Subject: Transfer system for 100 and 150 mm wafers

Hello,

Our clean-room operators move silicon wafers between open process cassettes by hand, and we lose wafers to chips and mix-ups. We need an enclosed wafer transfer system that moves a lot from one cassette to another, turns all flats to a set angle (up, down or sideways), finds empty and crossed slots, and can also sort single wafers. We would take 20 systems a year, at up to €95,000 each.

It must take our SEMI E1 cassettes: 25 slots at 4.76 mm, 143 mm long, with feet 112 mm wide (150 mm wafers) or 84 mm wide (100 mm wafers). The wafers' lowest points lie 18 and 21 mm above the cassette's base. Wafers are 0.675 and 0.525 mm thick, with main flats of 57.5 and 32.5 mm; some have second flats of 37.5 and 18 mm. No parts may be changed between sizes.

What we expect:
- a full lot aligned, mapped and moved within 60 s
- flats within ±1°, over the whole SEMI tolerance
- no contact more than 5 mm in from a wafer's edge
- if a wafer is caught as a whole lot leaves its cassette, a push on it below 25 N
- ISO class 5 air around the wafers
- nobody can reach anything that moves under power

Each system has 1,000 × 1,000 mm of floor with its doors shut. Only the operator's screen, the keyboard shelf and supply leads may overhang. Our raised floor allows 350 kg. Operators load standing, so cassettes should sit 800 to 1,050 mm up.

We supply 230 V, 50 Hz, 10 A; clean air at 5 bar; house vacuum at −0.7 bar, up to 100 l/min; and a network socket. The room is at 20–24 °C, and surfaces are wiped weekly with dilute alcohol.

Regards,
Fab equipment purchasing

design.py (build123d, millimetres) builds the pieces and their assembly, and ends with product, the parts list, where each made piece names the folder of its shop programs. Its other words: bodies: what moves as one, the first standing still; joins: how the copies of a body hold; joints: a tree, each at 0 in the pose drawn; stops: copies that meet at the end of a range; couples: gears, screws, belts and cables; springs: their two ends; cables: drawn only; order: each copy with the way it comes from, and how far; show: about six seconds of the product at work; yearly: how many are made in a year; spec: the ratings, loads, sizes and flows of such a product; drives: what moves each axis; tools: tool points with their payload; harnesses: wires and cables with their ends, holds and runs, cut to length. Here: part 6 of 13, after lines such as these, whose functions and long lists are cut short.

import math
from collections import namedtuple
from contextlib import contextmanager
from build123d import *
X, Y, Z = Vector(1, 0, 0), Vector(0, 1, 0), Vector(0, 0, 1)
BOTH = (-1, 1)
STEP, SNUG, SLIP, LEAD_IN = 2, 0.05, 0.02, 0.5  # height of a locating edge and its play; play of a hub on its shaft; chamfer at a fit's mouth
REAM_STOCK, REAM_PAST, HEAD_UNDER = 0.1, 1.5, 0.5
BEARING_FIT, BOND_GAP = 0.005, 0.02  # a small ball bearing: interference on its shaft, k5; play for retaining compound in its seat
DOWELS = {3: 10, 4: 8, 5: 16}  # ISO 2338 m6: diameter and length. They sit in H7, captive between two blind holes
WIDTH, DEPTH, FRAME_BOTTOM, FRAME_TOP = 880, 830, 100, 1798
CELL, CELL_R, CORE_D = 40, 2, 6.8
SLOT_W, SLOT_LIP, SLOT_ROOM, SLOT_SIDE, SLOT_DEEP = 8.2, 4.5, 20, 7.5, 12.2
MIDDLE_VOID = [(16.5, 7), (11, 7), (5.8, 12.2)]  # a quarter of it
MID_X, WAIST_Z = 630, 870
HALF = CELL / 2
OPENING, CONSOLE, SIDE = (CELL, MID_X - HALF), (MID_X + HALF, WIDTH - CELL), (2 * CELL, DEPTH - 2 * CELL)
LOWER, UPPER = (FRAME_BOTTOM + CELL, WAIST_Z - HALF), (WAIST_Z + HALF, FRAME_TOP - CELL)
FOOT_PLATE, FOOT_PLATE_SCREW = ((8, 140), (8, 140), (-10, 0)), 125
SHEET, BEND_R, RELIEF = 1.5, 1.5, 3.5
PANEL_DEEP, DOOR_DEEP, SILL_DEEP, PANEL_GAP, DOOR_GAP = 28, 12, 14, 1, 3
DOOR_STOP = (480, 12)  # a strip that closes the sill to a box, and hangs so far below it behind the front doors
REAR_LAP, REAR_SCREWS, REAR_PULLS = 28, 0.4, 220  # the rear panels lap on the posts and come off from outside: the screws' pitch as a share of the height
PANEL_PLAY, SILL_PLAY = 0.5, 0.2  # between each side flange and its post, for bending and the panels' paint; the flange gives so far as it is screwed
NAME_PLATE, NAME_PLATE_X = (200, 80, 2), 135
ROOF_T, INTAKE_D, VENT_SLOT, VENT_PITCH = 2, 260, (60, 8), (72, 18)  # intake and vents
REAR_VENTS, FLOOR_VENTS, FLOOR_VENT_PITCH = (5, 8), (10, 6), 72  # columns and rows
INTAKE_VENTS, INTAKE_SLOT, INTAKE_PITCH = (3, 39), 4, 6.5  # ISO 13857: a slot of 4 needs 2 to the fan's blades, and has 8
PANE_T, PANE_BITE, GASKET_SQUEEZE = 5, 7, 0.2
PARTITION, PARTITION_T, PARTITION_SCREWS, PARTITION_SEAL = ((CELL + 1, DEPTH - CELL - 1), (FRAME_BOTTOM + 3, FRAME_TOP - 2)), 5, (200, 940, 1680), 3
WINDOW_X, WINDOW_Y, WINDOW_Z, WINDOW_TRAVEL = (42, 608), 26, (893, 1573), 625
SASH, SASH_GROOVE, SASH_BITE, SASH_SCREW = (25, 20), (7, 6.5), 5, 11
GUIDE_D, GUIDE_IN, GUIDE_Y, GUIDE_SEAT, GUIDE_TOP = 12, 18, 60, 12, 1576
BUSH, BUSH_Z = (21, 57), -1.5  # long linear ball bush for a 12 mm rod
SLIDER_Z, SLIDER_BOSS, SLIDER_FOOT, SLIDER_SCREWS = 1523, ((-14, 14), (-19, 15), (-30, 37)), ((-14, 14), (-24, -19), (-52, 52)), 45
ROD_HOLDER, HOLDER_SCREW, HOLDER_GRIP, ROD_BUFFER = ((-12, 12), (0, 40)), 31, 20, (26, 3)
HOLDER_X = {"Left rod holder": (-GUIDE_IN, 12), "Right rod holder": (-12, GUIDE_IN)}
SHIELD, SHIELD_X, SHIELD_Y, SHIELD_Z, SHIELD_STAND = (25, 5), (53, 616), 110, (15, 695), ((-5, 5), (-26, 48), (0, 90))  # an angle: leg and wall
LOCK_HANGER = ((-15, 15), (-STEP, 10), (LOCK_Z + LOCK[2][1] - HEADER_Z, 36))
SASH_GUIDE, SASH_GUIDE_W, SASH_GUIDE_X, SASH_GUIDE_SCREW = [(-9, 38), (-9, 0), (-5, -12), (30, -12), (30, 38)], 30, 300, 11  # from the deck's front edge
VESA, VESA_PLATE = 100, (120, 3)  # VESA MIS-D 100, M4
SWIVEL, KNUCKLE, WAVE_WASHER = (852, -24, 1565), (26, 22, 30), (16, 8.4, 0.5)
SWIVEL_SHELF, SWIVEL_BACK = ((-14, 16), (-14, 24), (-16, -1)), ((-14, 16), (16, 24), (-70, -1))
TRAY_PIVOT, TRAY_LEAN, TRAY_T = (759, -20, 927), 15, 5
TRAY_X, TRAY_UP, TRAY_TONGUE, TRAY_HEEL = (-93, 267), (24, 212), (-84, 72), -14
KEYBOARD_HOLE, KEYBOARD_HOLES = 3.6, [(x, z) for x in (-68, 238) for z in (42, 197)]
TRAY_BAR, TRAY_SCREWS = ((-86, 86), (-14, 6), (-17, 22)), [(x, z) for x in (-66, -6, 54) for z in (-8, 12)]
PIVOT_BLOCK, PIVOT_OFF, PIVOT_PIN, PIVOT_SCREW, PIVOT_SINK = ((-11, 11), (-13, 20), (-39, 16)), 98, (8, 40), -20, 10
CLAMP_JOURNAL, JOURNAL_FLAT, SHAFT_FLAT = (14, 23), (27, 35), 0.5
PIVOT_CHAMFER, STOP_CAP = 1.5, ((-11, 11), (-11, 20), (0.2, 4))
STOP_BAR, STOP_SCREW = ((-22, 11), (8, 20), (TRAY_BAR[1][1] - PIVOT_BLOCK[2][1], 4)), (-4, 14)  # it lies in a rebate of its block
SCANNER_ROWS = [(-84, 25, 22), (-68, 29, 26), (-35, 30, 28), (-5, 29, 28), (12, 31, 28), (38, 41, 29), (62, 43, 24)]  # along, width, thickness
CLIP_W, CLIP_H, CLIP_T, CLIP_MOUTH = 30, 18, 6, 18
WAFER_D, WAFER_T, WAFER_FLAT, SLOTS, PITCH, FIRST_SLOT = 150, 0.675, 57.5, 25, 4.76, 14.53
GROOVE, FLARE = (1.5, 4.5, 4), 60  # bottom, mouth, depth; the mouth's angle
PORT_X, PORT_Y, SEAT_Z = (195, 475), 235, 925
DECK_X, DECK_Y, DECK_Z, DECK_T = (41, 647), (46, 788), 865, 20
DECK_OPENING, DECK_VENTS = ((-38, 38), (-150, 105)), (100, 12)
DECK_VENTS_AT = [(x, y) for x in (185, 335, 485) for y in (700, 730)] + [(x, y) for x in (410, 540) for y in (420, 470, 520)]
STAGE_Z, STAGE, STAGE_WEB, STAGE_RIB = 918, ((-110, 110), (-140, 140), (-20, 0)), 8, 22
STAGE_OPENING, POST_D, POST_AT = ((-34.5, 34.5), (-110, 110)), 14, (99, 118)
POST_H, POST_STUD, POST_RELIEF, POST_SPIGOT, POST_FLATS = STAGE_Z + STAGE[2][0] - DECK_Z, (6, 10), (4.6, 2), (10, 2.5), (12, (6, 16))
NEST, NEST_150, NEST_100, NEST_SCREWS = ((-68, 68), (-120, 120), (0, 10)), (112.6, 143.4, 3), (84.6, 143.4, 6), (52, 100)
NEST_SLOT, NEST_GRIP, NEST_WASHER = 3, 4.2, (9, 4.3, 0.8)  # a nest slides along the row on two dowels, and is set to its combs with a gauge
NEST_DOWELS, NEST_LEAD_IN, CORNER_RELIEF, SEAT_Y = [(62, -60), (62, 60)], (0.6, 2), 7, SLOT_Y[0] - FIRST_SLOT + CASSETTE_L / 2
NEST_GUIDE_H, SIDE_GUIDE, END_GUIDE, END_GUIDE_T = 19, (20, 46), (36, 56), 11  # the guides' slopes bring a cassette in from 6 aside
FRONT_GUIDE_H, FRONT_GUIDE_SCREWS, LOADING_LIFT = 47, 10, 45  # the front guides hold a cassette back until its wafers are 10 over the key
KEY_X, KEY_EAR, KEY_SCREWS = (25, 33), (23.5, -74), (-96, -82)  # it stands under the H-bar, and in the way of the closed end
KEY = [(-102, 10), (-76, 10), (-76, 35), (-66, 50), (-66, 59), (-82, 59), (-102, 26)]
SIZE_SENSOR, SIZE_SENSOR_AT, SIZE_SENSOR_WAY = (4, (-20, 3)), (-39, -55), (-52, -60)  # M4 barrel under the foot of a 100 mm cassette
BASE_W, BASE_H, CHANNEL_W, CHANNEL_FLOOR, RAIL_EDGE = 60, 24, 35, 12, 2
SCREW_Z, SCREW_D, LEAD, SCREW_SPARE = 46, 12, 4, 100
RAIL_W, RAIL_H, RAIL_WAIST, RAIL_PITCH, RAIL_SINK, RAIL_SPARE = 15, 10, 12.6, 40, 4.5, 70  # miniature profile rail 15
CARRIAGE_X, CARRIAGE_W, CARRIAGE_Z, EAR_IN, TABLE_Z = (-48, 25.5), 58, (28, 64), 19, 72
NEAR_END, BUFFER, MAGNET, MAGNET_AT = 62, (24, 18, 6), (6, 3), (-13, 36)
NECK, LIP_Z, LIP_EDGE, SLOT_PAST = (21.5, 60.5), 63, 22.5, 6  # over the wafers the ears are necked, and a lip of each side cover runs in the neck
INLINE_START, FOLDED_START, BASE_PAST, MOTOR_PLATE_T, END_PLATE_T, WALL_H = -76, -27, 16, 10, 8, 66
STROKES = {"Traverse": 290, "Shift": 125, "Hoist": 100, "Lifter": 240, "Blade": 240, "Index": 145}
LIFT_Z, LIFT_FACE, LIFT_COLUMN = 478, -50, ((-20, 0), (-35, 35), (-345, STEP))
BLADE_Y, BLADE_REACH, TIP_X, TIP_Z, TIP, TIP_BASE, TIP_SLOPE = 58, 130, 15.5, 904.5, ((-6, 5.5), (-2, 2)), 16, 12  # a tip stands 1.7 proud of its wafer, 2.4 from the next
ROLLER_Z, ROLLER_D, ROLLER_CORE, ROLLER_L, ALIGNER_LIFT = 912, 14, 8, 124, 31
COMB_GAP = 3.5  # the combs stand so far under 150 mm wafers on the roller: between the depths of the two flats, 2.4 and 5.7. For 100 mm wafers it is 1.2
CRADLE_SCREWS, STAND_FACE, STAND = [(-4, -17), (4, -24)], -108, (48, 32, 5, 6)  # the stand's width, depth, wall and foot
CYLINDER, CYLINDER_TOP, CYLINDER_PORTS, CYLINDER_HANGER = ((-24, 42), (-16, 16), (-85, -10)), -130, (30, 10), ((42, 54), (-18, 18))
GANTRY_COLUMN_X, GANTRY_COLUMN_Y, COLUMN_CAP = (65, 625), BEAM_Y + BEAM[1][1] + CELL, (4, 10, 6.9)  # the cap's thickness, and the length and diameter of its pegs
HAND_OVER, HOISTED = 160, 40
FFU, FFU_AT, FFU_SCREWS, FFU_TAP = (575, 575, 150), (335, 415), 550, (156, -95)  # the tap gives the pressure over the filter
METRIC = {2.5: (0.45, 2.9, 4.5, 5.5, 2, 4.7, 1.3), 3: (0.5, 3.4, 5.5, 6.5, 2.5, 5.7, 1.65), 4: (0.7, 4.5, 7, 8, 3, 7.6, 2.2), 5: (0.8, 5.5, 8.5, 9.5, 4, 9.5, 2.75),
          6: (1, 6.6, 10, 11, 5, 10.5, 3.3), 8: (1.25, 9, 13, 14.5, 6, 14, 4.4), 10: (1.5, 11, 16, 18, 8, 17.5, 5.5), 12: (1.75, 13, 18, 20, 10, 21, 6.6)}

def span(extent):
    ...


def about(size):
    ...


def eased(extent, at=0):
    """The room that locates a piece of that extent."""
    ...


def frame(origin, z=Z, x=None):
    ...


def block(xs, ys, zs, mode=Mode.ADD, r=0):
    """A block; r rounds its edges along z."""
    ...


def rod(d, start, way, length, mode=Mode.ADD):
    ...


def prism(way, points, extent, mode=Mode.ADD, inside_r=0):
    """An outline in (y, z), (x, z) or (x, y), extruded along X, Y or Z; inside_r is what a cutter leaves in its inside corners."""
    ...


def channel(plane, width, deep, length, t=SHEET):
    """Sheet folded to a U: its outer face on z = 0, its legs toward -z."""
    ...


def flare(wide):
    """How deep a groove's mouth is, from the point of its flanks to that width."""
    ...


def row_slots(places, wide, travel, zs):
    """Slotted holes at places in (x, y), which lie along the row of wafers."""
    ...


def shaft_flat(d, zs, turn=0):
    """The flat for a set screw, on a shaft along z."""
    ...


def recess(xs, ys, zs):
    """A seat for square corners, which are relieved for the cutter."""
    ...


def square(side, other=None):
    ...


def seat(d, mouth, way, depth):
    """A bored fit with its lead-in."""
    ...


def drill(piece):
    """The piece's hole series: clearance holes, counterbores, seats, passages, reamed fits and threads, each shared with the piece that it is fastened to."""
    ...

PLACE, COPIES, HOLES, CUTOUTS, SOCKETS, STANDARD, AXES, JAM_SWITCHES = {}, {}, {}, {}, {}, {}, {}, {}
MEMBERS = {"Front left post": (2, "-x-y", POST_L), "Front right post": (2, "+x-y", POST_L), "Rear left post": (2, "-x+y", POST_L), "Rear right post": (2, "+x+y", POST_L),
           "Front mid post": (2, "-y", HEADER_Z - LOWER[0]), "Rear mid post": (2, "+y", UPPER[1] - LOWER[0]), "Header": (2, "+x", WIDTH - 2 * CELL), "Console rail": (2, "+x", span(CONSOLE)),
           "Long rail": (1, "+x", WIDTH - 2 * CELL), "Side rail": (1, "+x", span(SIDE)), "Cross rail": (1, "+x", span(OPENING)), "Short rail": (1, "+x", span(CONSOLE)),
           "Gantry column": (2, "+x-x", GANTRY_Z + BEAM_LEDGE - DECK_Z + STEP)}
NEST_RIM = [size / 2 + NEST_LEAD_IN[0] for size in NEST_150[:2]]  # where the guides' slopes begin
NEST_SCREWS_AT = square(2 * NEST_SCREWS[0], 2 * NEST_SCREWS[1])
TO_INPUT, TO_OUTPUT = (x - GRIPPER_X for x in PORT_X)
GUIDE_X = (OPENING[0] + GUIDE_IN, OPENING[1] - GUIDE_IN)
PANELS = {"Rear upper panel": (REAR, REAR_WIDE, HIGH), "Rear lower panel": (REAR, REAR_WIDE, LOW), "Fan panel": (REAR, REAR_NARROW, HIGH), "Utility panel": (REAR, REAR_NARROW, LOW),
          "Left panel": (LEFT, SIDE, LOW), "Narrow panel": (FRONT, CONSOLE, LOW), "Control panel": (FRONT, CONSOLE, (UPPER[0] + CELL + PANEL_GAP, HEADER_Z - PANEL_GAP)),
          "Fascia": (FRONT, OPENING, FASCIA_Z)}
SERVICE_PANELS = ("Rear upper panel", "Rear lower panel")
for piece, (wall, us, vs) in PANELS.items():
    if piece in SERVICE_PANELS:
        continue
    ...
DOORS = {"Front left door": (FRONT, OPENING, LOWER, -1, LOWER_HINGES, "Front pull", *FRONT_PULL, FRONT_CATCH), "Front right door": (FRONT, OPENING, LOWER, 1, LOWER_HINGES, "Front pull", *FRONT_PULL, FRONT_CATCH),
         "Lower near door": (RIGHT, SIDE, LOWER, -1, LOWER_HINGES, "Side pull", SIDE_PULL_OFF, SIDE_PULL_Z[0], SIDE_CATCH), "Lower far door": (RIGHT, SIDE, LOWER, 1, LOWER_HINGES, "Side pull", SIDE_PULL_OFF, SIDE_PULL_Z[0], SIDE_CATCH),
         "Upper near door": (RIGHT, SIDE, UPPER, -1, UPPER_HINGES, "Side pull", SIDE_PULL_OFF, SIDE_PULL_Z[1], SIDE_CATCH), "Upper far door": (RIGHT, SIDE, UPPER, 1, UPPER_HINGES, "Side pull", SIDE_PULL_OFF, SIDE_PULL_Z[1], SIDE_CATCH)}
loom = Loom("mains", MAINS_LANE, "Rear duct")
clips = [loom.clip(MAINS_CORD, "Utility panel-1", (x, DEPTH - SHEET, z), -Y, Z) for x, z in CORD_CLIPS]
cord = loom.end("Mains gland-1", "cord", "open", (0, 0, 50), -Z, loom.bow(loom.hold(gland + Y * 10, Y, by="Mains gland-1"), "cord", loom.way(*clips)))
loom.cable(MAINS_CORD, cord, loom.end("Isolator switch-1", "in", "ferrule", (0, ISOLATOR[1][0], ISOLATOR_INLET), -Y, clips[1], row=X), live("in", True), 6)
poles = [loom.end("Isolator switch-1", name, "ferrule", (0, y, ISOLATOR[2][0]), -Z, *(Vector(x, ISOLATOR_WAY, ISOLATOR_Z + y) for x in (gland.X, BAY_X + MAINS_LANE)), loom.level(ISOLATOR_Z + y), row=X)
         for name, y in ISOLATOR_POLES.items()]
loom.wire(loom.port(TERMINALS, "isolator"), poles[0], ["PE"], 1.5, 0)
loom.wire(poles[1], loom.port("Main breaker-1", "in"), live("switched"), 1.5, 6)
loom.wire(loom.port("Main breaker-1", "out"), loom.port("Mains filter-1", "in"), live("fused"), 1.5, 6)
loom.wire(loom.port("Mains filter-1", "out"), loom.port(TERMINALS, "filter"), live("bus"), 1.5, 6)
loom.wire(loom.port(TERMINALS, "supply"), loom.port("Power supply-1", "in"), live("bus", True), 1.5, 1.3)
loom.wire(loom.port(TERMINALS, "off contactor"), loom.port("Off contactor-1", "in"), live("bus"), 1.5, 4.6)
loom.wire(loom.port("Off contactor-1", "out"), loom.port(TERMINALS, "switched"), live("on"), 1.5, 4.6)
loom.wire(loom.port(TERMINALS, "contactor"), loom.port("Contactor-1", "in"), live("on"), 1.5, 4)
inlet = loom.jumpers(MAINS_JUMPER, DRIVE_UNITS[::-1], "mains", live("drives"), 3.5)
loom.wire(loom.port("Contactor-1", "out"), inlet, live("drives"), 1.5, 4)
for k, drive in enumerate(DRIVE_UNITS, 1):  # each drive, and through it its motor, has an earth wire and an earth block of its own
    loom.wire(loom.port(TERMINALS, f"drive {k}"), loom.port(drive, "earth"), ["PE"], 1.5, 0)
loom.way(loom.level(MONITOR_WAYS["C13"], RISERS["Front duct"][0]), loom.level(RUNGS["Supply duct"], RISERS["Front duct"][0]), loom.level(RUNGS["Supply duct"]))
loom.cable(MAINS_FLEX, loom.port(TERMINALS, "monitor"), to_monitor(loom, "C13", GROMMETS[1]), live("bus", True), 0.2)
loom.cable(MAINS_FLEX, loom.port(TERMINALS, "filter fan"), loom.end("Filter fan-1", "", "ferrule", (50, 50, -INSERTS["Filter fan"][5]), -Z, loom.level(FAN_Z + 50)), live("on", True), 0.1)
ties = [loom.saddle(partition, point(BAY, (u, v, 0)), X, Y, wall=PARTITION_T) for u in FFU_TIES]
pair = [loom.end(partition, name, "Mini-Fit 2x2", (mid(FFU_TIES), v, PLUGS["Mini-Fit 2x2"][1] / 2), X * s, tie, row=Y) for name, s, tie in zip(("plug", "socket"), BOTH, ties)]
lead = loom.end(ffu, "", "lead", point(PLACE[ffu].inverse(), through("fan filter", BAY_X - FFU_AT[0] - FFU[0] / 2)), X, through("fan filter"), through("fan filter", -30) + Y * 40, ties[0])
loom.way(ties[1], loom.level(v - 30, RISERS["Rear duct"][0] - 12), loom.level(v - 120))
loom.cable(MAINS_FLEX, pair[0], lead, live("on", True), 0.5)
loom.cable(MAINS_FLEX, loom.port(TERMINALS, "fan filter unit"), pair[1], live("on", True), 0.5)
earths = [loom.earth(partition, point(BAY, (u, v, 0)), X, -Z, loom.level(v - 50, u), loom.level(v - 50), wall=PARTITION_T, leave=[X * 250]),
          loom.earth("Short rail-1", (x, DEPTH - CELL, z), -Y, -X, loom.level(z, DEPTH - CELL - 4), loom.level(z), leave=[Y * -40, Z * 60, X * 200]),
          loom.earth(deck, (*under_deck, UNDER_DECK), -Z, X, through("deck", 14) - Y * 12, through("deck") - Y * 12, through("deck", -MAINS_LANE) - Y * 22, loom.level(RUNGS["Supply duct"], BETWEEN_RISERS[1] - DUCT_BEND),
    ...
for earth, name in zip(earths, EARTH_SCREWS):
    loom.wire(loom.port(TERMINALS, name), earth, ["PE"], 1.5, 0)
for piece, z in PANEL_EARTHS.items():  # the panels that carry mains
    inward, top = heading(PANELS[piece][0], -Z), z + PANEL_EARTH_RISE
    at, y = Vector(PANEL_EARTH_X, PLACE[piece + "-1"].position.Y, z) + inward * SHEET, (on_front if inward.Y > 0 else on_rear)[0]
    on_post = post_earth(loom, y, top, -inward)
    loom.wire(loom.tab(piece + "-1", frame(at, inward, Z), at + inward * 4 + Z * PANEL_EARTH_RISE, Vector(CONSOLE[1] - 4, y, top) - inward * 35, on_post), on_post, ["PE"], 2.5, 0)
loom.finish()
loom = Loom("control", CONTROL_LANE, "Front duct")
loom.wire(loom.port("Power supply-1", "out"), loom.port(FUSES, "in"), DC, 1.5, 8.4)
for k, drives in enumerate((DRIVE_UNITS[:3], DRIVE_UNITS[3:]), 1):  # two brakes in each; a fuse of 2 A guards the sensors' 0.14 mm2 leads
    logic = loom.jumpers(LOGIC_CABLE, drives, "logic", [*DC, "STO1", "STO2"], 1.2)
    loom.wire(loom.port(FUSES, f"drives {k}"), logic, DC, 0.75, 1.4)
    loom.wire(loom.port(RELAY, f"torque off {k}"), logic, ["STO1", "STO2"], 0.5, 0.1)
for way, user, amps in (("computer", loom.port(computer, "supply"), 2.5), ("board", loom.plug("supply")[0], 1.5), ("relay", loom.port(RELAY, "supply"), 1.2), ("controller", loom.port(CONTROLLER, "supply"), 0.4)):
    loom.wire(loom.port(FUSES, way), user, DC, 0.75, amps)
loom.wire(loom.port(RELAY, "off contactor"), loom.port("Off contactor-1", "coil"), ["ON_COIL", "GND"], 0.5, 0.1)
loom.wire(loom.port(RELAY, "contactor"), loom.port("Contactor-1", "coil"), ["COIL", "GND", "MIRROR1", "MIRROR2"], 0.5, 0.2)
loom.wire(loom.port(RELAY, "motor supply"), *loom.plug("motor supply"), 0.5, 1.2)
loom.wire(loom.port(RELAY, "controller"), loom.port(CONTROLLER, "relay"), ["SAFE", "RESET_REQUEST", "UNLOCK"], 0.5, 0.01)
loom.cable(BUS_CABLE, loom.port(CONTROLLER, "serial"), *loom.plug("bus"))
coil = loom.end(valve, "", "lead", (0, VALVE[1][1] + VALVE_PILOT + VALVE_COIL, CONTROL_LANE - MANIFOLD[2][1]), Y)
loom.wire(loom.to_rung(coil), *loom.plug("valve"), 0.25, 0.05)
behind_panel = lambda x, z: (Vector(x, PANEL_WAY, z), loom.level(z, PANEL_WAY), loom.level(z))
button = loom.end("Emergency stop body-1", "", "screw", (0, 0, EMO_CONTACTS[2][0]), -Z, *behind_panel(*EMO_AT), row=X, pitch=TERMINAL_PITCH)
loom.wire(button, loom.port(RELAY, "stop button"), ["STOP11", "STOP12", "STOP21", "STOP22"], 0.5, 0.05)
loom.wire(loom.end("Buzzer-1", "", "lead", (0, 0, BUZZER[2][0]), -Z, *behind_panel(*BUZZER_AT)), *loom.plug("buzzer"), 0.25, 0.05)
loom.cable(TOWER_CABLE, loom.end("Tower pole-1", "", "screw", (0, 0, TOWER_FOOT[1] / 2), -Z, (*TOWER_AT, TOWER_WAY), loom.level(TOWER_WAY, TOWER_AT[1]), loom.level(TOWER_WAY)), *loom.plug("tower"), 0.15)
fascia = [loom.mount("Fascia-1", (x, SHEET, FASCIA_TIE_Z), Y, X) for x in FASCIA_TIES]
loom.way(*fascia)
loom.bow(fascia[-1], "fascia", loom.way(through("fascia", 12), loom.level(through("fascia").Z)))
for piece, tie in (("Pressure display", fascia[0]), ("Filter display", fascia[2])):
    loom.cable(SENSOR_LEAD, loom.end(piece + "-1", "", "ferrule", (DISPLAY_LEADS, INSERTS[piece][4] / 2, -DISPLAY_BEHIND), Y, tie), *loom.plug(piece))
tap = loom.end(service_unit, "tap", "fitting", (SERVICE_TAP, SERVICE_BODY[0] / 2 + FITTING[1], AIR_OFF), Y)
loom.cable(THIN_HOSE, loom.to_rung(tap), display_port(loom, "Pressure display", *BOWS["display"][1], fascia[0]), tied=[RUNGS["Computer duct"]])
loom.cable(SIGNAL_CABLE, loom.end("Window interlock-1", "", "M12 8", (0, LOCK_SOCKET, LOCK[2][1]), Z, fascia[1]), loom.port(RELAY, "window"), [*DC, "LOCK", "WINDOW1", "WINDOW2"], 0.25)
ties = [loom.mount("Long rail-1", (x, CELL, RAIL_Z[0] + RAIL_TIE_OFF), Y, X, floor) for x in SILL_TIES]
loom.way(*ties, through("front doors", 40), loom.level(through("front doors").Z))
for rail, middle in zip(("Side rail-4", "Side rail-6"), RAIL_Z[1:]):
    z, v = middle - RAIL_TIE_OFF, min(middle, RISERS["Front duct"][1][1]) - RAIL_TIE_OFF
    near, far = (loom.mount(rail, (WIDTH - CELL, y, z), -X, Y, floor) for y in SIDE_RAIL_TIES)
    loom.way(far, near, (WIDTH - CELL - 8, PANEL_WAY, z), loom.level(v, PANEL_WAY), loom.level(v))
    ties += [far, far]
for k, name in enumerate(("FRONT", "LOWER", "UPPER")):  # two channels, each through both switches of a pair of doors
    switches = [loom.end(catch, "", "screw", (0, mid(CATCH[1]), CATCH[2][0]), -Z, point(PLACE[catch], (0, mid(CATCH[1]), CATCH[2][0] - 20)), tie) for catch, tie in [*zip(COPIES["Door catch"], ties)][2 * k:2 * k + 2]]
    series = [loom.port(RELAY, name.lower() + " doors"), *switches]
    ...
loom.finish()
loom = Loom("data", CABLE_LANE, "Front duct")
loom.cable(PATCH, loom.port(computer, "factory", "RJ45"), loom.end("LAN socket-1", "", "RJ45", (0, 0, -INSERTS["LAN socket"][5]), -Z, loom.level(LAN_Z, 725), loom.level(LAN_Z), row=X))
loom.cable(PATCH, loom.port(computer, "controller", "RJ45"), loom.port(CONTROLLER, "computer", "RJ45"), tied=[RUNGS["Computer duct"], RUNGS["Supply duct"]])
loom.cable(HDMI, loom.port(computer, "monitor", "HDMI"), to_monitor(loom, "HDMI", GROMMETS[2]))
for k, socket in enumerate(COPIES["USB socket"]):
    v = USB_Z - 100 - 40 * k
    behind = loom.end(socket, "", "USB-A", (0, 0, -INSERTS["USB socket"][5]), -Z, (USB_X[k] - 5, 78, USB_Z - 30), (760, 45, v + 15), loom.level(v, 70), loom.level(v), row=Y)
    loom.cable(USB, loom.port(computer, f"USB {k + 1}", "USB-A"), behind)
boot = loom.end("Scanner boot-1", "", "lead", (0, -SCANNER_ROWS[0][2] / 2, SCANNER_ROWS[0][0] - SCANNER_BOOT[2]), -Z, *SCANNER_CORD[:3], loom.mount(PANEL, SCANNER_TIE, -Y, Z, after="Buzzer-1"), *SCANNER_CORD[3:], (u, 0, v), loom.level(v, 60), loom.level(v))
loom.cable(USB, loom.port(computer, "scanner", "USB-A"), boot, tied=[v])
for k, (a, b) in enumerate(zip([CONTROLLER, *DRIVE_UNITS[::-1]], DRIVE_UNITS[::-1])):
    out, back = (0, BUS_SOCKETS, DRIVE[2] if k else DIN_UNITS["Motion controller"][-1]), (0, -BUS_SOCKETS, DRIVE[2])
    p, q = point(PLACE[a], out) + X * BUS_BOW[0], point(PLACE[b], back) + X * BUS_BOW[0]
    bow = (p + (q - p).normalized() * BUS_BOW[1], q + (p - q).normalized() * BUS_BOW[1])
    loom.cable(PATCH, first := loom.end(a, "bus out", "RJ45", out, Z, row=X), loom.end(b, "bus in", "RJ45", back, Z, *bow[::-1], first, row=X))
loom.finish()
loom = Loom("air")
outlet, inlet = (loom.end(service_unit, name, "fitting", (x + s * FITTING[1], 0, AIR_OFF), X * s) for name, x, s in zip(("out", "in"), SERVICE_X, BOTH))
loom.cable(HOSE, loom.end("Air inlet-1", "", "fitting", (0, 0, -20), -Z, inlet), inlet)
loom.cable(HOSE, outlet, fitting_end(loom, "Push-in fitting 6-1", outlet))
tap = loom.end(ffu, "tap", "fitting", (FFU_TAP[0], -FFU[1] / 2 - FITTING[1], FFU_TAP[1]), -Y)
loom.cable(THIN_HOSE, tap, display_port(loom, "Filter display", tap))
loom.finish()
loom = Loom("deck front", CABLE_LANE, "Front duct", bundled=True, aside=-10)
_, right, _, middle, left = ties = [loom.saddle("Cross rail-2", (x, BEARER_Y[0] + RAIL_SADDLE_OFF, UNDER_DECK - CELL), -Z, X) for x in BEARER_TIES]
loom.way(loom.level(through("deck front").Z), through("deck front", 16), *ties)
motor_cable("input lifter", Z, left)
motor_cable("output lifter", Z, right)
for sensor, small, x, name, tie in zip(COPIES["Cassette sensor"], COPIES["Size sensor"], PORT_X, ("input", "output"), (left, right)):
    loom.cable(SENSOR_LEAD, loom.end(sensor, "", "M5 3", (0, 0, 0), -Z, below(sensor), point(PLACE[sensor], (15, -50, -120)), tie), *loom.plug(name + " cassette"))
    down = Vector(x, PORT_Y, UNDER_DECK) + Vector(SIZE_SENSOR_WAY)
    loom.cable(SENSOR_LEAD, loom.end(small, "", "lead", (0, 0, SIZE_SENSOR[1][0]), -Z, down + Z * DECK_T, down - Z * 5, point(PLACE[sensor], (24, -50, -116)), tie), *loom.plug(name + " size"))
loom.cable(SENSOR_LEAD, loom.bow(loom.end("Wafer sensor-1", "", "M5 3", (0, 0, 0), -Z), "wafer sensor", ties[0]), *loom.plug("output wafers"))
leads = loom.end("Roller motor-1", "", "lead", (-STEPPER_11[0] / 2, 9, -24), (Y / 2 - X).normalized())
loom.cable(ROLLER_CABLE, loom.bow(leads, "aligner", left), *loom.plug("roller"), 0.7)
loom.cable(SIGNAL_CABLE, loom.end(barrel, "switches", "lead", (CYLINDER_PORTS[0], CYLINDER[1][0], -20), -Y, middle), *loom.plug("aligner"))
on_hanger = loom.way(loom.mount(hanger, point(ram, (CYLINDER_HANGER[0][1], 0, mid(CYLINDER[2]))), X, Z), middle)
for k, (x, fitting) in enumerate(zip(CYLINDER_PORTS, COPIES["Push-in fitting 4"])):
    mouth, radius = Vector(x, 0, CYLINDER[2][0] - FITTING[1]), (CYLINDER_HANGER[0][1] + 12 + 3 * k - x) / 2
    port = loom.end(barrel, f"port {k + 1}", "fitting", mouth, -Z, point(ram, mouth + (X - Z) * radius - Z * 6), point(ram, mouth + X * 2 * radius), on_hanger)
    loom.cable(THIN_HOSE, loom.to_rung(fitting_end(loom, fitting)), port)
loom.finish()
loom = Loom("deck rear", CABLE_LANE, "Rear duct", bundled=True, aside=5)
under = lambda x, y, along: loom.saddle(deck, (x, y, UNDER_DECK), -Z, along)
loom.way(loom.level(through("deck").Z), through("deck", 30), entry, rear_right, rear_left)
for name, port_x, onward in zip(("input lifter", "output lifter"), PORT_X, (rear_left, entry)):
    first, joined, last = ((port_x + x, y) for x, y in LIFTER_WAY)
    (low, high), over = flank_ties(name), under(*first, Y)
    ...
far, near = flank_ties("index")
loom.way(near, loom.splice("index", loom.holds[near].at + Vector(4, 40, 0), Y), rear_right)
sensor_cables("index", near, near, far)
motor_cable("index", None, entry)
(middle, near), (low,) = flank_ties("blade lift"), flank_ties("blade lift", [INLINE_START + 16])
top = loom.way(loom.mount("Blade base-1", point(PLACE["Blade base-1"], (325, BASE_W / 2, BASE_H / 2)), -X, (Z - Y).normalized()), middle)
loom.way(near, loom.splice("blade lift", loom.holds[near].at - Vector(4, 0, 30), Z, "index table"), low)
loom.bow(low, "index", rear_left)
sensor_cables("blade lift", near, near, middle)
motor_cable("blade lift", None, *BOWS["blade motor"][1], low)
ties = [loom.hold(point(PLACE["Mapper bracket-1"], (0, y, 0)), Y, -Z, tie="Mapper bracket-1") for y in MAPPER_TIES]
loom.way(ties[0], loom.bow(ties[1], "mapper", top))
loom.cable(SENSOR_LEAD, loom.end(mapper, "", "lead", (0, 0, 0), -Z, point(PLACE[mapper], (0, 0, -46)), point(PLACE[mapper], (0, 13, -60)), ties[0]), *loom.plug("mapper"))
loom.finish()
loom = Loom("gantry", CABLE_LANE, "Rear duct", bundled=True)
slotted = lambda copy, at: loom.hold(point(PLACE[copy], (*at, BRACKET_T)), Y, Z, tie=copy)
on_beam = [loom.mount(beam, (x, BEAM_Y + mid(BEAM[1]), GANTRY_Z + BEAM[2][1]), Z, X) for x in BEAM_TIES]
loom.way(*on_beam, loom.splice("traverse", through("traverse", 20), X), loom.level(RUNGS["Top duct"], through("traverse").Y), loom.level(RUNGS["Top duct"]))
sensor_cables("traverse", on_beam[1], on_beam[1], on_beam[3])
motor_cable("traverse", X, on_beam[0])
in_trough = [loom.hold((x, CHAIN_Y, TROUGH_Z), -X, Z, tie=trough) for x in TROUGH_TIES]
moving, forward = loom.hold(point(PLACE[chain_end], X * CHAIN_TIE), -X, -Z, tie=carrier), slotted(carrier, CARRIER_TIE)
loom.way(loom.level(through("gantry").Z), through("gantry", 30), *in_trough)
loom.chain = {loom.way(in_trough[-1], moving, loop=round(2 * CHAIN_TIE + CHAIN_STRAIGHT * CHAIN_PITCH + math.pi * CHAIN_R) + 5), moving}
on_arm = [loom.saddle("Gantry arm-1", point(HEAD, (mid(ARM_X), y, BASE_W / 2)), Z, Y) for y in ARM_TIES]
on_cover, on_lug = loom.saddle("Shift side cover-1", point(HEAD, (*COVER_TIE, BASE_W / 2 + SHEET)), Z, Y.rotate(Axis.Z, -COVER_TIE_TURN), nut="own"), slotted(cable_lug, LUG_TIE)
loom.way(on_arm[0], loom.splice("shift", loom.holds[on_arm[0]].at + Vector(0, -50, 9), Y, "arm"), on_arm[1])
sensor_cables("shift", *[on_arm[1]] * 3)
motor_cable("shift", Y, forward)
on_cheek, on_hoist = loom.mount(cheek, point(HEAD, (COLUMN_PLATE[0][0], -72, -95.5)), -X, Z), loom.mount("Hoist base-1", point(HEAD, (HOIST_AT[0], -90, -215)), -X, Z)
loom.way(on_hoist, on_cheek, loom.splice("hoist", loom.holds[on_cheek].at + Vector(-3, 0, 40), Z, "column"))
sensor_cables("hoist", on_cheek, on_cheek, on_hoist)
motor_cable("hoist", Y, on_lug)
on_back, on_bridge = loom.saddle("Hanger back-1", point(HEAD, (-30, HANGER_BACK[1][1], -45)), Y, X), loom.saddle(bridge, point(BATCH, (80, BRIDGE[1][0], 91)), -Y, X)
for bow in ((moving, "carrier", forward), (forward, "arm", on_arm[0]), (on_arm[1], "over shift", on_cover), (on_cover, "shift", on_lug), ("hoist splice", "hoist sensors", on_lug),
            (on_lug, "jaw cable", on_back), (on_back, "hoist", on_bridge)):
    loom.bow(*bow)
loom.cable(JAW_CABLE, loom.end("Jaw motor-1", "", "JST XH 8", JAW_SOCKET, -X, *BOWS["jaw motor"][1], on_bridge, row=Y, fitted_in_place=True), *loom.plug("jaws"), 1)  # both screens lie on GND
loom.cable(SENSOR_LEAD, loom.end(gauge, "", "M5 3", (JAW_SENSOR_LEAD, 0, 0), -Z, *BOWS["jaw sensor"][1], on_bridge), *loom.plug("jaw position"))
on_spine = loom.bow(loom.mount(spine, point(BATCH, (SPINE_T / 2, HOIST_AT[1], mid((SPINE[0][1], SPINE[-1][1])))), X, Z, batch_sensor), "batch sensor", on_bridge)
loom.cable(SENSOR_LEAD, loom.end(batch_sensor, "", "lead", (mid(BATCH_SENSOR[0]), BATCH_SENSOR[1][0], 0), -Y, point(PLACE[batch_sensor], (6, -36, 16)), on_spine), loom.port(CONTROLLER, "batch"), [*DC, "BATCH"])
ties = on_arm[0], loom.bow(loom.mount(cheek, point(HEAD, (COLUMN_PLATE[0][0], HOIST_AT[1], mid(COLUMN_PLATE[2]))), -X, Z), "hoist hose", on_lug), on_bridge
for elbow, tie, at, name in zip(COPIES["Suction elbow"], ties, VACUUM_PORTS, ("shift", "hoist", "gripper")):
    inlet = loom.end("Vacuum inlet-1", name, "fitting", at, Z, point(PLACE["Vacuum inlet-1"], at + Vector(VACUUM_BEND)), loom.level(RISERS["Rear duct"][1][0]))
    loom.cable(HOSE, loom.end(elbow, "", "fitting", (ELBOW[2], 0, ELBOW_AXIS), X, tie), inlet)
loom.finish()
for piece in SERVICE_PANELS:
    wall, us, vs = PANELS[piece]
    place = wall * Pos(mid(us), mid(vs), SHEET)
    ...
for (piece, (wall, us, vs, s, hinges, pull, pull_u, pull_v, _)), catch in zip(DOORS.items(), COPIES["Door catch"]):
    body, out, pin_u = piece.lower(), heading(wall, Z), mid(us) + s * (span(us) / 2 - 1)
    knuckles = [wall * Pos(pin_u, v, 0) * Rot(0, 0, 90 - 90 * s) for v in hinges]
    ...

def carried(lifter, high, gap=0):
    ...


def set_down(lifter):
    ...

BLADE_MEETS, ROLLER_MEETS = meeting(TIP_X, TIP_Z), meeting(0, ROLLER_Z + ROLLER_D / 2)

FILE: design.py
CYCLE = [({"traverse": TO_INPUT / 2, "hoist": HOISTED, "shift": 14 * PITCH}, 0.5), ({"traverse": TO_INPUT, "hoist": 0, "shift": 0, **carried("input lifter", HAND_OVER)}, 0.5),
         *set_down("input lifter"), ({"aligner lift": ROLLER_MEETS}, 0.1), ({"aligner lift": ALIGNER_LIFT, **carried("input lifter", ALIGNER_LIFT - ROLLER_MEETS, COMB_GAP)}, 0.1), ({"roller": 720}, 0.2),
         ({"aligner lift": 0, **carried("input lifter", 0)}, 0.1), ({"input lifter": 0}, 0.1), ({"index": BLADE_Y}, 0.2),
         ({"blade lift": BLADE_MEETS}, 0.1), ({"blade lift": BLADE_MEETS + HAND_OVER, "middle wafer": 0}, 0.4), ({"blade lift": BLADE_MEETS, "middle wafer": -HAND_OVER}, 0.4),
         ({"blade lift": 0}, 0.1), ({"index": 0}, 0.2), (carried("input lifter", 0), 0.1), (carried("input lifter", HAND_OVER), 0.5), ({"jaws": 0}, 0.2),
         ({"input lifter": 0, "hoist": 0}, 0.4), ({"traverse": TO_OUTPUT, **carried("output lifter", HAND_OVER)}, 0.8), *set_down("output lifter"), ({"output lifter": 0, "window": WINDOW_TRAVEL}, 0.7)]


# ======== Frame and skin

def profile(piece):
    cells, closed, length = MEMBERS[piece]
    room = [(HALF - SLOT_DEEP, SLOT_ROOM / 2 - SLOT_DEEP + SLOT_SIDE), (HALF - SLOT_SIDE, SLOT_ROOM / 2), (HALF - SLOT_LIP, SLOT_ROOM / 2)]
    middles = (0,) if cells == 1 else (-HALF, HALF)
    faces = [(y, turn, name) for y in middles for turn, name in ((0, "+x"), (180, "-x"))] + [(middles[-1], 90, "+y"), (middles[0], 270, "-y")]
    with BuildPart() as p:
        with BuildSketch():
            RectangleRounded(CELL, CELL * cells, CELL_R)
            with Locations([Pos(0, y) * Rot(0, 0, turn) for y, turn, _ in faces]):
                Polygon(*[(x, -y) for x, y in room], *room[::-1], align=None, mode=Mode.SUBTRACT)
            with Locations([Pos(0, y) * Rot(0, 0, turn) * Pos(HALF, 0) for y, turn, name in faces if name not in closed]):
                Rectangle(2 * SLOT_SIDE, SLOT_W, mode=Mode.SUBTRACT)
            with Locations([(0, y) for y in middles]):
                Circle(CORE_D / 2, mode=Mode.SUBTRACT)
            if cells == 2:
                half = MIDDLE_VOID + [(-x, y) for x, y in MIDDLE_VOID[::-1]]
                Polygon(*half, *[(-x, -y) for x, y in half], align=None, mode=Mode.SUBTRACT)
        extrude(amount=length)
        drill(piece)
    return p.part


def pan(piece, wide, high, deep):
    """Sheet with four folded flanges and relieved corners."""
    with BuildPart() as p:
        if piece in SERVICE_PANELS:  # its sides lie flat on the posts
            block(about(wide + 2 * REAR_LAP), about(high - 2 * RELIEF), (-SHEET, 0), r=3)
        else:
            channel(Plane.XZ, wide, deep, high - 2 * RELIEF)
        channel(Plane.YZ, high, deep, wide - 2 * RELIEF)
        for x, y, w, h in CUTOUTS.get(piece, []):
            block((x - w / 2, x + w / 2), (y - h / 2, y + h / 2), (-SHEET, 0), Mode.SUBTRACT)
        if piece == "Rear lower panel":  # the clean air leaves here
            with BuildSketch():
                with GridLocations(*VENT_PITCH, *REAR_VENTS):
                    SlotOverall(*VENT_SLOT)
            extrude(amount=-SHEET, mode=Mode.SUBTRACT)
        drill(piece)
    return p.part


def panel_sheet(piece):
    return pan(piece, span(PANELS[piece][1]) - 2 * PANEL_PLAY, span(PANELS[piece][2]), PANEL_DEEP)


def door_sheet(piece):
    return pan(piece, span(DOORS[piece][1]) / 2 - DOOR_GAP - 0.5, span(DOORS[piece][2]) - 2 * DOOR_GAP, DOOR_DEEP)


def make_front_left_post():
    return profile("Front left post")


def make_front_right_post():
    return profile("Front right post")


def make_rear_left_post():
    return profile("Rear left post")


def make_rear_right_post():
    return profile("Rear right post")


def make_front_mid_post():
    return profile("Front mid post")


def make_rear_mid_post():
    return profile("Rear mid post")


def make_header():
    return profile("Header")


def make_console_rail():
    return profile("Console rail")


def make_long_rail():
    return profile("Long rail")


def make_side_rail():
    return profile("Side rail")


def make_cross_rail():
    return profile("Cross rail")


def make_short_rail():
    return profile("Short rail")


def make_gantry_column():
    return profile("Gantry column")


def make_rear_upper_panel():
    return panel_sheet("Rear upper panel")


def make_rear_lower_panel():
    return panel_sheet("Rear lower panel")


def make_fan_panel():
    return panel_sheet("Fan panel")


def make_utility_panel():
    return panel_sheet("Utility panel")


def make_left_panel():
    return panel_sheet("Left panel")


def make_narrow_panel():
    return panel_sheet("Narrow panel")


def make_control_panel():
    return panel_sheet("Control panel")


def make_fascia():
    return panel_sheet("Fascia")


def make_front_left_door():
    return door_sheet("Front left door")


def make_front_right_door():
    return door_sheet("Front right door")


def make_lower_near_door():
    return door_sheet("Lower near door")


def make_lower_far_door():
    return door_sheet("Lower far door")


def make_upper_near_door():
    return door_sheet("Upper near door")


def make_upper_far_door():
    return door_sheet("Upper far door")


def make_sill():
    wide = span(OPENING) - 2 * SILL_PLAY
    with BuildPart() as p:
        channel(Plane.XZ, wide, SILL_DEEP, CELL - 2 * RELIEF)
        channel(Plane.YZ, CELL, SILL_DEEP - SHEET, wide - 2 * RELIEF)
        drill("Sill")
    return p.part


def make_door_stop():
    with BuildPart() as p:
        block(about(DOOR_STOP[0]), (-HALF - DOOR_STOP[1], HALF), (0, SHEET), r=2)
    return p.part


def make_roof():
    with BuildPart() as p:
        block((0, WIDTH), (0, DEPTH), (0, ROOF_T), r=CELL_R)
        with BuildSketch():
            with Locations([Pos(FFU_AT) * at for at in GridLocations(VENT_PITCH[0], INTAKE_PITCH, *INTAKE_VENTS).local_locations if at.position.length < INTAKE_D / 2]):
                SlotOverall(VENT_SLOT[0], INTAKE_SLOT)
        extrude(amount=ROOF_T, mode=Mode.SUBTRACT)
        drill("Roof")
    return p.part


def make_floor_pan():
    with BuildPart() as p:
        block(about(WIDTH - 2 * CELL - 2), about(DEPTH - 2 * CELL - 2), (0, SHEET), r=3)
        with BuildSketch():
            with Locations([(MID_X - WIDTH / 2, s * (DEPTH / 2 - CELL)) for s in BOTH]):
                Rectangle(CELL + 2, 2 * CELL + 2)
            with GridLocations(VENT_PITCH[0], FLOOR_VENT_PITCH, *FLOOR_VENTS):
                SlotOverall(*VENT_SLOT)
        extrude(amount=SHEET, mode=Mode.SUBTRACT)
        drill("Floor pan")
    return p.part


def make_partition_seal():
    """Drawn at its free height; the roof squeezes it by a third."""
    with BuildPart() as p:
        block(about(span(PARTITION[0])), (0, PARTITION_SEAL), (-PARTITION_T, 0))
    return p.part


def make_partition():
    with BuildPart() as p:
        block(*PARTITION, (-PARTITION_T, 0), r=3)
        drill("Partition")
    return p.part


def make_name_plate():
    with BuildPart() as p:
        block(about(NAME_PLATE[0]), about(NAME_PLATE[1]), (0, NAME_PLATE[2]), r=1)
    return p.part


def make_foot_plate():
    with BuildPart() as p:
        block(*FOOT_PLATE, r=8)
        drill("Foot plate")
    return p.part


def make_side_pane():
    with BuildPart() as p:
        block(about(PANE_T), about(span(SIDE) + 2 * PANE_BITE), about(span(UPPER) + 2 * PANE_BITE))
    return p.part


def gasket(length, wide=SLOT_W, deep=SLOT_DEEP, bite=PANE_BITE):
    """A U strip that lines the slot round the pane's edge. It is drawn as extruded: the pane squeezes its legs."""
    with BuildPart() as p:
        block((-deep, 0), about(wide), about(length))
        block((-bite, 0), about(PANE_T - GASKET_SQUEEZE * (wide - PANE_T)), about(length), Mode.SUBTRACT)
    return p.part


def make_upright_gasket():
    return gasket(span(UPPER))


def make_level_gasket():
    return gasket(span(SIDE))


# ======== Window

def sash(piece, length):
    with BuildPart() as p:
        block((0, SASH[0]), about(SASH[1]), about(length), r=1.5)
        block((SASH[0] - SASH_GROOVE[1], SASH[0]), about(SASH_GROOVE[0]), about(length), Mode.SUBTRACT)
        drill(piece)
    return p.part


def make_left_stile():
    return sash("Left stile", span(WINDOW_Z))


def make_right_stile():
    return sash("Right stile", span(WINDOW_Z))


def make_sash_top_rail():
    return sash("Sash top rail", span(WINDOW_X) - 2 * SASH[0])


def make_sash_bottom_rail():
    return sash("Sash bottom rail", span(WINDOW_X) - 2 * SASH[0])


def make_window_pane():
    with BuildPart() as p:
        margin = 2 * (SASH[0] - SASH_BITE)
        block(about(span(WINDOW_X) - margin), about(PANE_T), about(span(WINDOW_Z) - margin))
    return p.part


def make_stile_gasket():
    return gasket(span(WINDOW_Z) - 2 * SASH[0], *SASH_GROOVE, SASH_BITE)


def make_rail_gasket():
    return gasket(span(WINDOW_X) - 2 * SASH[0], *SASH_GROOVE, SASH_BITE)


def make_window_slider():
    (sole, face), (low, high), back, (under, over) = *SLIDER_FOOT[1:], SLIDER_BOSS[1][1], SLIDER_BOSS[2]
    with BuildPart() as p:
        prism(X, [(sole, low), (face, low), (face, under), (back, under), (back, over), (face, over), (face, high), (sole, high)], SLIDER_BOSS[0])
        seat(BUSH[0] + BOND_GAP, (0, 0, under), Z, BUSH_Z + BUSH[1] / 2 - under)
        drill("Window slider")
    return p.part


HOLDER_SEAT = GUIDE_TOP + 0.5 - SLIDER_Z - SLIDER_BOSS[2][1] - ROD_BUFFER[1]


def rod_holder(piece):
    with BuildPart() as p:
        block(HOLDER_X[piece], *ROD_HOLDER)
        seat(GUIDE_D + SNUG, (0, 0, 0), Z, HOLDER_SEAT)
        drill(piece)
    return p.part


def make_left_rod_holder():
    return rod_holder("Left rod holder")


def make_right_rod_holder():
    return rod_holder("Right rod holder")


def make_window_guide():
    with BuildPart() as p:
        prism(X, SASH_GUIDE, about(SASH_GUIDE_W))
        block(about(SASH_GUIDE_W), (0, DEPTH), (-DECK_T, 0), Mode.SUBTRACT)  # it hooks over the deck's edge
        drill("Window guide")
    return p.part


def make_lock_hanger():
    with BuildPart() as p:
        block(*LOCK_HANGER)
        block(LOCK_HANGER[0], (-STEP, 0), (0, LOCK_HANGER[2][1]), Mode.SUBTRACT)  # the step bears under the header
        drill("Lock hanger")
    return p.part


def make_window_buffer():
    with BuildPart() as p:
        rod(ROD_BUFFER[0], (0, 0, 0), Z, ROD_BUFFER[1])
        Hole(GUIDE_D / 2 + 0.25)
    return p.part


def make_shield_stand():
    with BuildPart() as p:
        block(*SHIELD_STAND)
        drill("Shield stand")
    return p.part


def make_guide_shield():
    leg, wall = SHIELD
    with BuildPart() as p:
        prism(Z, [(0, 0), (leg, 0), (leg, wall), (wall, wall), (wall, leg), (0, leg)], (0, span(SHIELD_Z)))
        drill("Guide shield")
    return p.part


# ======== Console

def make_tray():
    with BuildPart() as p:
        outline = [(TRAY_TONGUE[0], TRAY_HEEL), (TRAY_TONGUE[1], TRAY_HEEL), (TRAY_TONGUE[1], TRAY_UP[0]), (TRAY_X[1], TRAY_UP[0]), (TRAY_X[1], TRAY_UP[1]), (TRAY_X[0], TRAY_UP[1]), (TRAY_TONGUE[0], TRAY_UP[0])]
        prism(Y, outline, (TRAY_BAR[1][1], TRAY_BAR[1][1] + TRAY_T))
        fillet(p.edges().filter_by(Axis.Y), 3)
        with Locations([frame((x, TRAY_BAR[1][1], z), -Y) for x, z in KEYBOARD_HOLES]):
            Hole(KEYBOARD_HOLE / 2, TRAY_T)
        drill("Tray")
    return p.part


def make_tray_bar():
    with BuildPart() as p:
        block(*TRAY_BAR)
        chamfer(p.edges().filter_by(Axis.X).group_by(Axis.Y)[0], PIVOT_CHAMFER)
        drill("Tray bar")
    return p.part


STOP_REBATE = (PIVOT_BLOCK[0], (STOP_BAR[1][0] - STOP_CAP[2][0], STOP_BAR[1][1]), (TRAY_BAR[1][1], PIVOT_BLOCK[2][1]))


def pivot_block(piece):
    with BuildPart() as p:
        block(*PIVOT_BLOCK)
        chamfer(p.edges().filter_by(Axis.X).group_by(Axis.Y)[0], PIVOT_CHAMFER)
        if piece == "Stop block":
            block(*STOP_REBATE, Mode.SUBTRACT)
        drill(piece)
    return p.part


def make_clamp_block():
    return pivot_block("Clamp block")


def make_stop_block():
    return pivot_block("Stop block")


def make_clamp_journal():
    with BuildPart() as p:
        rod(CLAMP_JOURNAL[0] - 2 * SNUG, (0, 0, 0), Z, CLAMP_JOURNAL[1])
        rod(PIVOT_PIN[0] - BOND_GAP, (0, 0, 0), Z, PIVOT_PIN[1])
        ends = p.edges().filter_by(GeomType.CIRCLE).sort_by(Axis.Z)
        chamfer([ends[0], ends[-1]], LEAD_IN)
        shaft_flat(PIVOT_PIN[0], JOURNAL_FLAT)
    return p.part


def make_tray_stop():
    lean = math.radians(TRAY_LEAN)
    tip = [(TRAY_BAR[1][1] / math.cos(lean) - (PIVOT_BLOCK[2][1] + z) * math.tan(lean), z) for z in STOP_CAP[2]]
    with BuildPart() as p:
        block(*STOP_CAP)
        block(*STOP_BAR)
        prism(X, tip + [(STOP_BAR[1][0], z) for _, z in tip[::-1]], STOP_BAR[0])  # the finger that the folded tray meets
        drill("Tray stop")
    return p.part


def make_scanner_clip():
    with BuildPart() as p:
        thick = SCANNER_ROWS[3][2] + 1.5
        block(about(CLIP_W + 2 * CLIP_T + 2), (-thick - 4, CLIP_T), about(CLIP_H), r=2)
        block(about(CLIP_W + 1), (-thick, 0), about(CLIP_H), Mode.SUBTRACT, r=3.5)
        block(about(CLIP_MOUTH), (-thick - 4, -thick), about(CLIP_H), Mode.SUBTRACT)
        drill("Scanner clip")
    return p.part


def make_monitor_bracket():
    (front, rear), (under, top), face, foot = *SWIVEL_SHELF[1:], SWIVEL_BACK[1][0], SWIVEL_BACK[2][0]
    with BuildPart() as p:
        prism(X, [(front, top), (front, under), (face, under), (face, foot), (rear, foot), (rear, top)], SWIVEL_SHELF[0], inside_r=6.5)
        drill("Monitor bracket")
    return p.part

def make_monitor_knuckle():
    with BuildPart() as p:
        rod(KNUCKLE[0], (0, 0, 0), Z, KNUCKLE[2])
        block(about(KNUCKLE[0]), (-KNUCKLE[1], 0), (0, KNUCKLE[2]))
        drill("Monitor knuckle")
    return p.part


def make_vesa_plate():
    with BuildPart() as p:
        block(about(VESA_PLATE[0]), about(VESA_PLATE[0]), (0, VESA_PLATE[1]), r=8)
        drill("VESA plate")
    return p.part


# ======== Deck and stages

# Under the deck: the seats of the lift columns and of the cylinder's hanger
DECK_RECESSES = [(eased((LIFT_COLUMN[0][0], STEP), x + LIFT_FACE - TABLE_Z), eased(LIFT_COLUMN[1], PORT_Y)) for x in PORT_X]
DECK_RECESSES.append((eased(CYLINDER_HANGER[0], PORT_X[0]), eased(CYLINDER_HANGER[1], PORT_Y + STAND_FACE - STAND[1] / 2)))
# On the deck: the gantry columns' seats, open to its sides
COLUMN_SEATS = [(xs, [GANTRY_COLUMN_Y + y for y in (-CELL, CELL + LEAD_IN)]) for xs in ((0, GANTRY_COLUMN_X[0] + HALF + 3), (GANTRY_COLUMN_X[1] - HALF - 3, WIDTH))]


def make_deck():
    with BuildPart() as p:
        through = (-DECK_T, 0)
        block(DECK_X, DECK_Y, through)
        for ys in ((0, SIDE[0] + 1), (SIDE[1] - 1, DEPTH)):
            block((OPENING[1] - 4, WIDTH), (ys[0] - 3, ys[1] + 3), through, Mode.SUBTRACT, r=6.5)
        for x in PORT_X:
            block([x + v for v in DECK_OPENING[0]], [PORT_Y + v for v in DECK_OPENING[1]], through, Mode.SUBTRACT, r=6.5)
        with BuildSketch():  # the clean air falls through these
            with Locations(DECK_VENTS_AT):
                SlotOverall(*DECK_VENTS)
        extrude(amount=-DECK_T, mode=Mode.SUBTRACT)
        for x in GUIDE_X:
            seat(GUIDE_D + SNUG, (x, GUIDE_Y, 0), -Z, GUIDE_SEAT)
        for xs, ys in DECK_RECESSES:
            recess(xs, ys, (-DECK_T, STEP - DECK_T))
        for xs, ys in COLUMN_SEATS:
            block(xs, ys, (-STEP, 0), Mode.SUBTRACT, r=4.5)
        drill("Deck")
    return p.part


def make_stage_post():
    with BuildPart() as p:
        rod(POST_D, (0, 0, 0), Z, POST_H)
        rod(POST_SPIGOT[0] - 2 * SNUG, (0, 0, POST_H), Z, POST_SPIGOT[1])
        rod(POST_RELIEF[0], (0, 0, 0), -Z, POST_RELIEF[1])
        rod(POST_STUD[0], (0, 0, -POST_RELIEF[1]), -Z, POST_STUD[1] - POST_RELIEF[1])
        ends = p.edges().filter_by(GeomType.CIRCLE).sort_by(Axis.Z)
        chamfer([ends[0], ends[-1]], LEAD_IN)
        for s in BOTH:  # spanner flats
            block(sorted((s * POST_FLATS[0] / 2, s * POST_D)), about(POST_D), POST_FLATS[1], Mode.SUBTRACT)
        drill("Stage post")
    return p.part


def make_stage_plate():
    with BuildPart() as p:
        block(*STAGE, r=2)
        block(about(span(STAGE[0]) - 2 * STAGE_RIB), STAGE[1], (STAGE[2][0], -STAGE_WEB), Mode.SUBTRACT)
        block(*STAGE_OPENING, STAGE[2], Mode.SUBTRACT, r=5.5)
        drill("Stage plate")
    return p.part


NEST_FUNNEL = (NEST_GUIDE_H - NEST[2][1]) * math.tan(math.radians(FLARE / 2))


def make_cassette_nest():
    """Seats for the feet of SEMI E1 cassettes. The 100 mm seat lies deeper, so that both sizes of wafer meet the roller at one level."""
    with BuildPart() as p:
        block(*NEST, r=4)
        top, ends = NEST[2][1], [SEAT_Y + y for y in about(NEST_150[1])]
        slope = lambda rim, back: [(rim, top), (back, top), (back, NEST_GUIDE_H), (rim + NEST_FUNNEL, NEST_GUIDE_H)]
        for s, k in square(2):
            prism(Y, [(s * x, z) for x, z in slope(NEST_RIM[0], NEST[0][1])], sorted(k * y for y in SIDE_GUIDE))
        for s in BOTH:
            prism(X, [(SEAT_Y + y, z) for y, z in slope(NEST_RIM[1], NEST_RIM[1] + END_GUIDE_T)], sorted(s * x for x in END_GUIDE))
        leads = zip((top, top - NEST_150[2]), NEST_LEAD_IN, (flare(2 * NEST_LEAD_IN[0]), NEST_LEAD_IN[1]))  # the guides' slopes run on into the larger seat
        for (wide, _, deep), (rim, lead, fall) in zip((NEST_150, NEST_100), leads):
            recess(about(wide), ends, (top - deep, NEST_GUIDE_H))
            half = [(wide / 2, rim - fall), (wide / 2 + lead, rim)]
            prism(Y, half + [(-x, z) for x, z in half[::-1]], ends, Mode.SUBTRACT)
        half = [(NEST_150[1] / 2, top - flare(2 * NEST_LEAD_IN[0])), (NEST_RIM[1], top)]
        prism(X, [(SEAT_Y + s * y, z) for s in BOTH for y, z in half[::s]], about(NEST_150[0]), Mode.SUBTRACT)
        xs, ys = STAGE_OPENING  # an ear is left in the opening, for the key
        block(xs, (KEY_EAR[1], ys[1]), NEST[2], Mode.SUBTRACT, r=5.5)
        block((xs[0], KEY_EAR[0]), ys, NEST[2], Mode.SUBTRACT, r=5.5)
        row_slots([*NEST_SCREWS_AT, SIZE_SENSOR_AT], METRIC[4][1], NEST_SLOT, NEST[2])
        row_slots(NEST_SCREWS_AT, NEST_WASHER[0] + LEAD_IN, NEST_SLOT, (NEST_GRIP, top))
        row_slots(NEST_DOWELS, 4 + SNUG, NEST_SLOT, (0, DOWELS[4] / 2 + HEAD_UNDER))
        drill("Cassette nest")
    return p.part


def make_cassette_key():
    with BuildPart() as p:
        prism(X, KEY, KEY_X, inside_r=6.5)
        drill("Cassette key")
    return p.part


def make_cassette_guide():
    high = FRONT_GUIDE_H - NEST[2][1]
    with BuildPart() as p:
        prism(X, [(-END_GUIDE_T, 0), (0, 0), (0, FRONT_GUIDE_H - NEST_GUIDE_H), (-NEST_FUNNEL, high), (-END_GUIDE_T, high)], about(span(END_GUIDE)))
        drill("Cassette guide")
    return p.part


# ======== Slides

def slide_base(kind):
    length = (FOLDED_START if kind == "Lifter" else INLINE_START, STROKES[kind] + SCREW_SPARE + BASE_PAST)
    with BuildPart() as p:
        block(length, about(BASE_W), (0, BASE_H))
        block(length, about(CHANNEL_W), (CHANNEL_FLOOR + RAIL_EDGE, BASE_H), Mode.SUBTRACT)
        block(length, (-CHANNEL_W / 2, RAIL_W / 2), (CHANNEL_FLOOR, BASE_H), Mode.SUBTRACT)  # the rail's seat and reference edge
        drill(f"{kind} base")
    return p.part


def covered_length(kind):
    return (INLINE_START - MOTOR_PLATE_T, STROKES[kind] + SCREW_SPARE + BASE_PAST + END_PLATE_T)


def slot_length(kind):
    """Of the two slots in which a carriage's ears run."""
    return (NEAR_END + CARRIAGE_X[0] - SLOT_PAST, NEAR_END + STROKES[kind] + CARRIAGE_X[1] + SLOT_PAST)
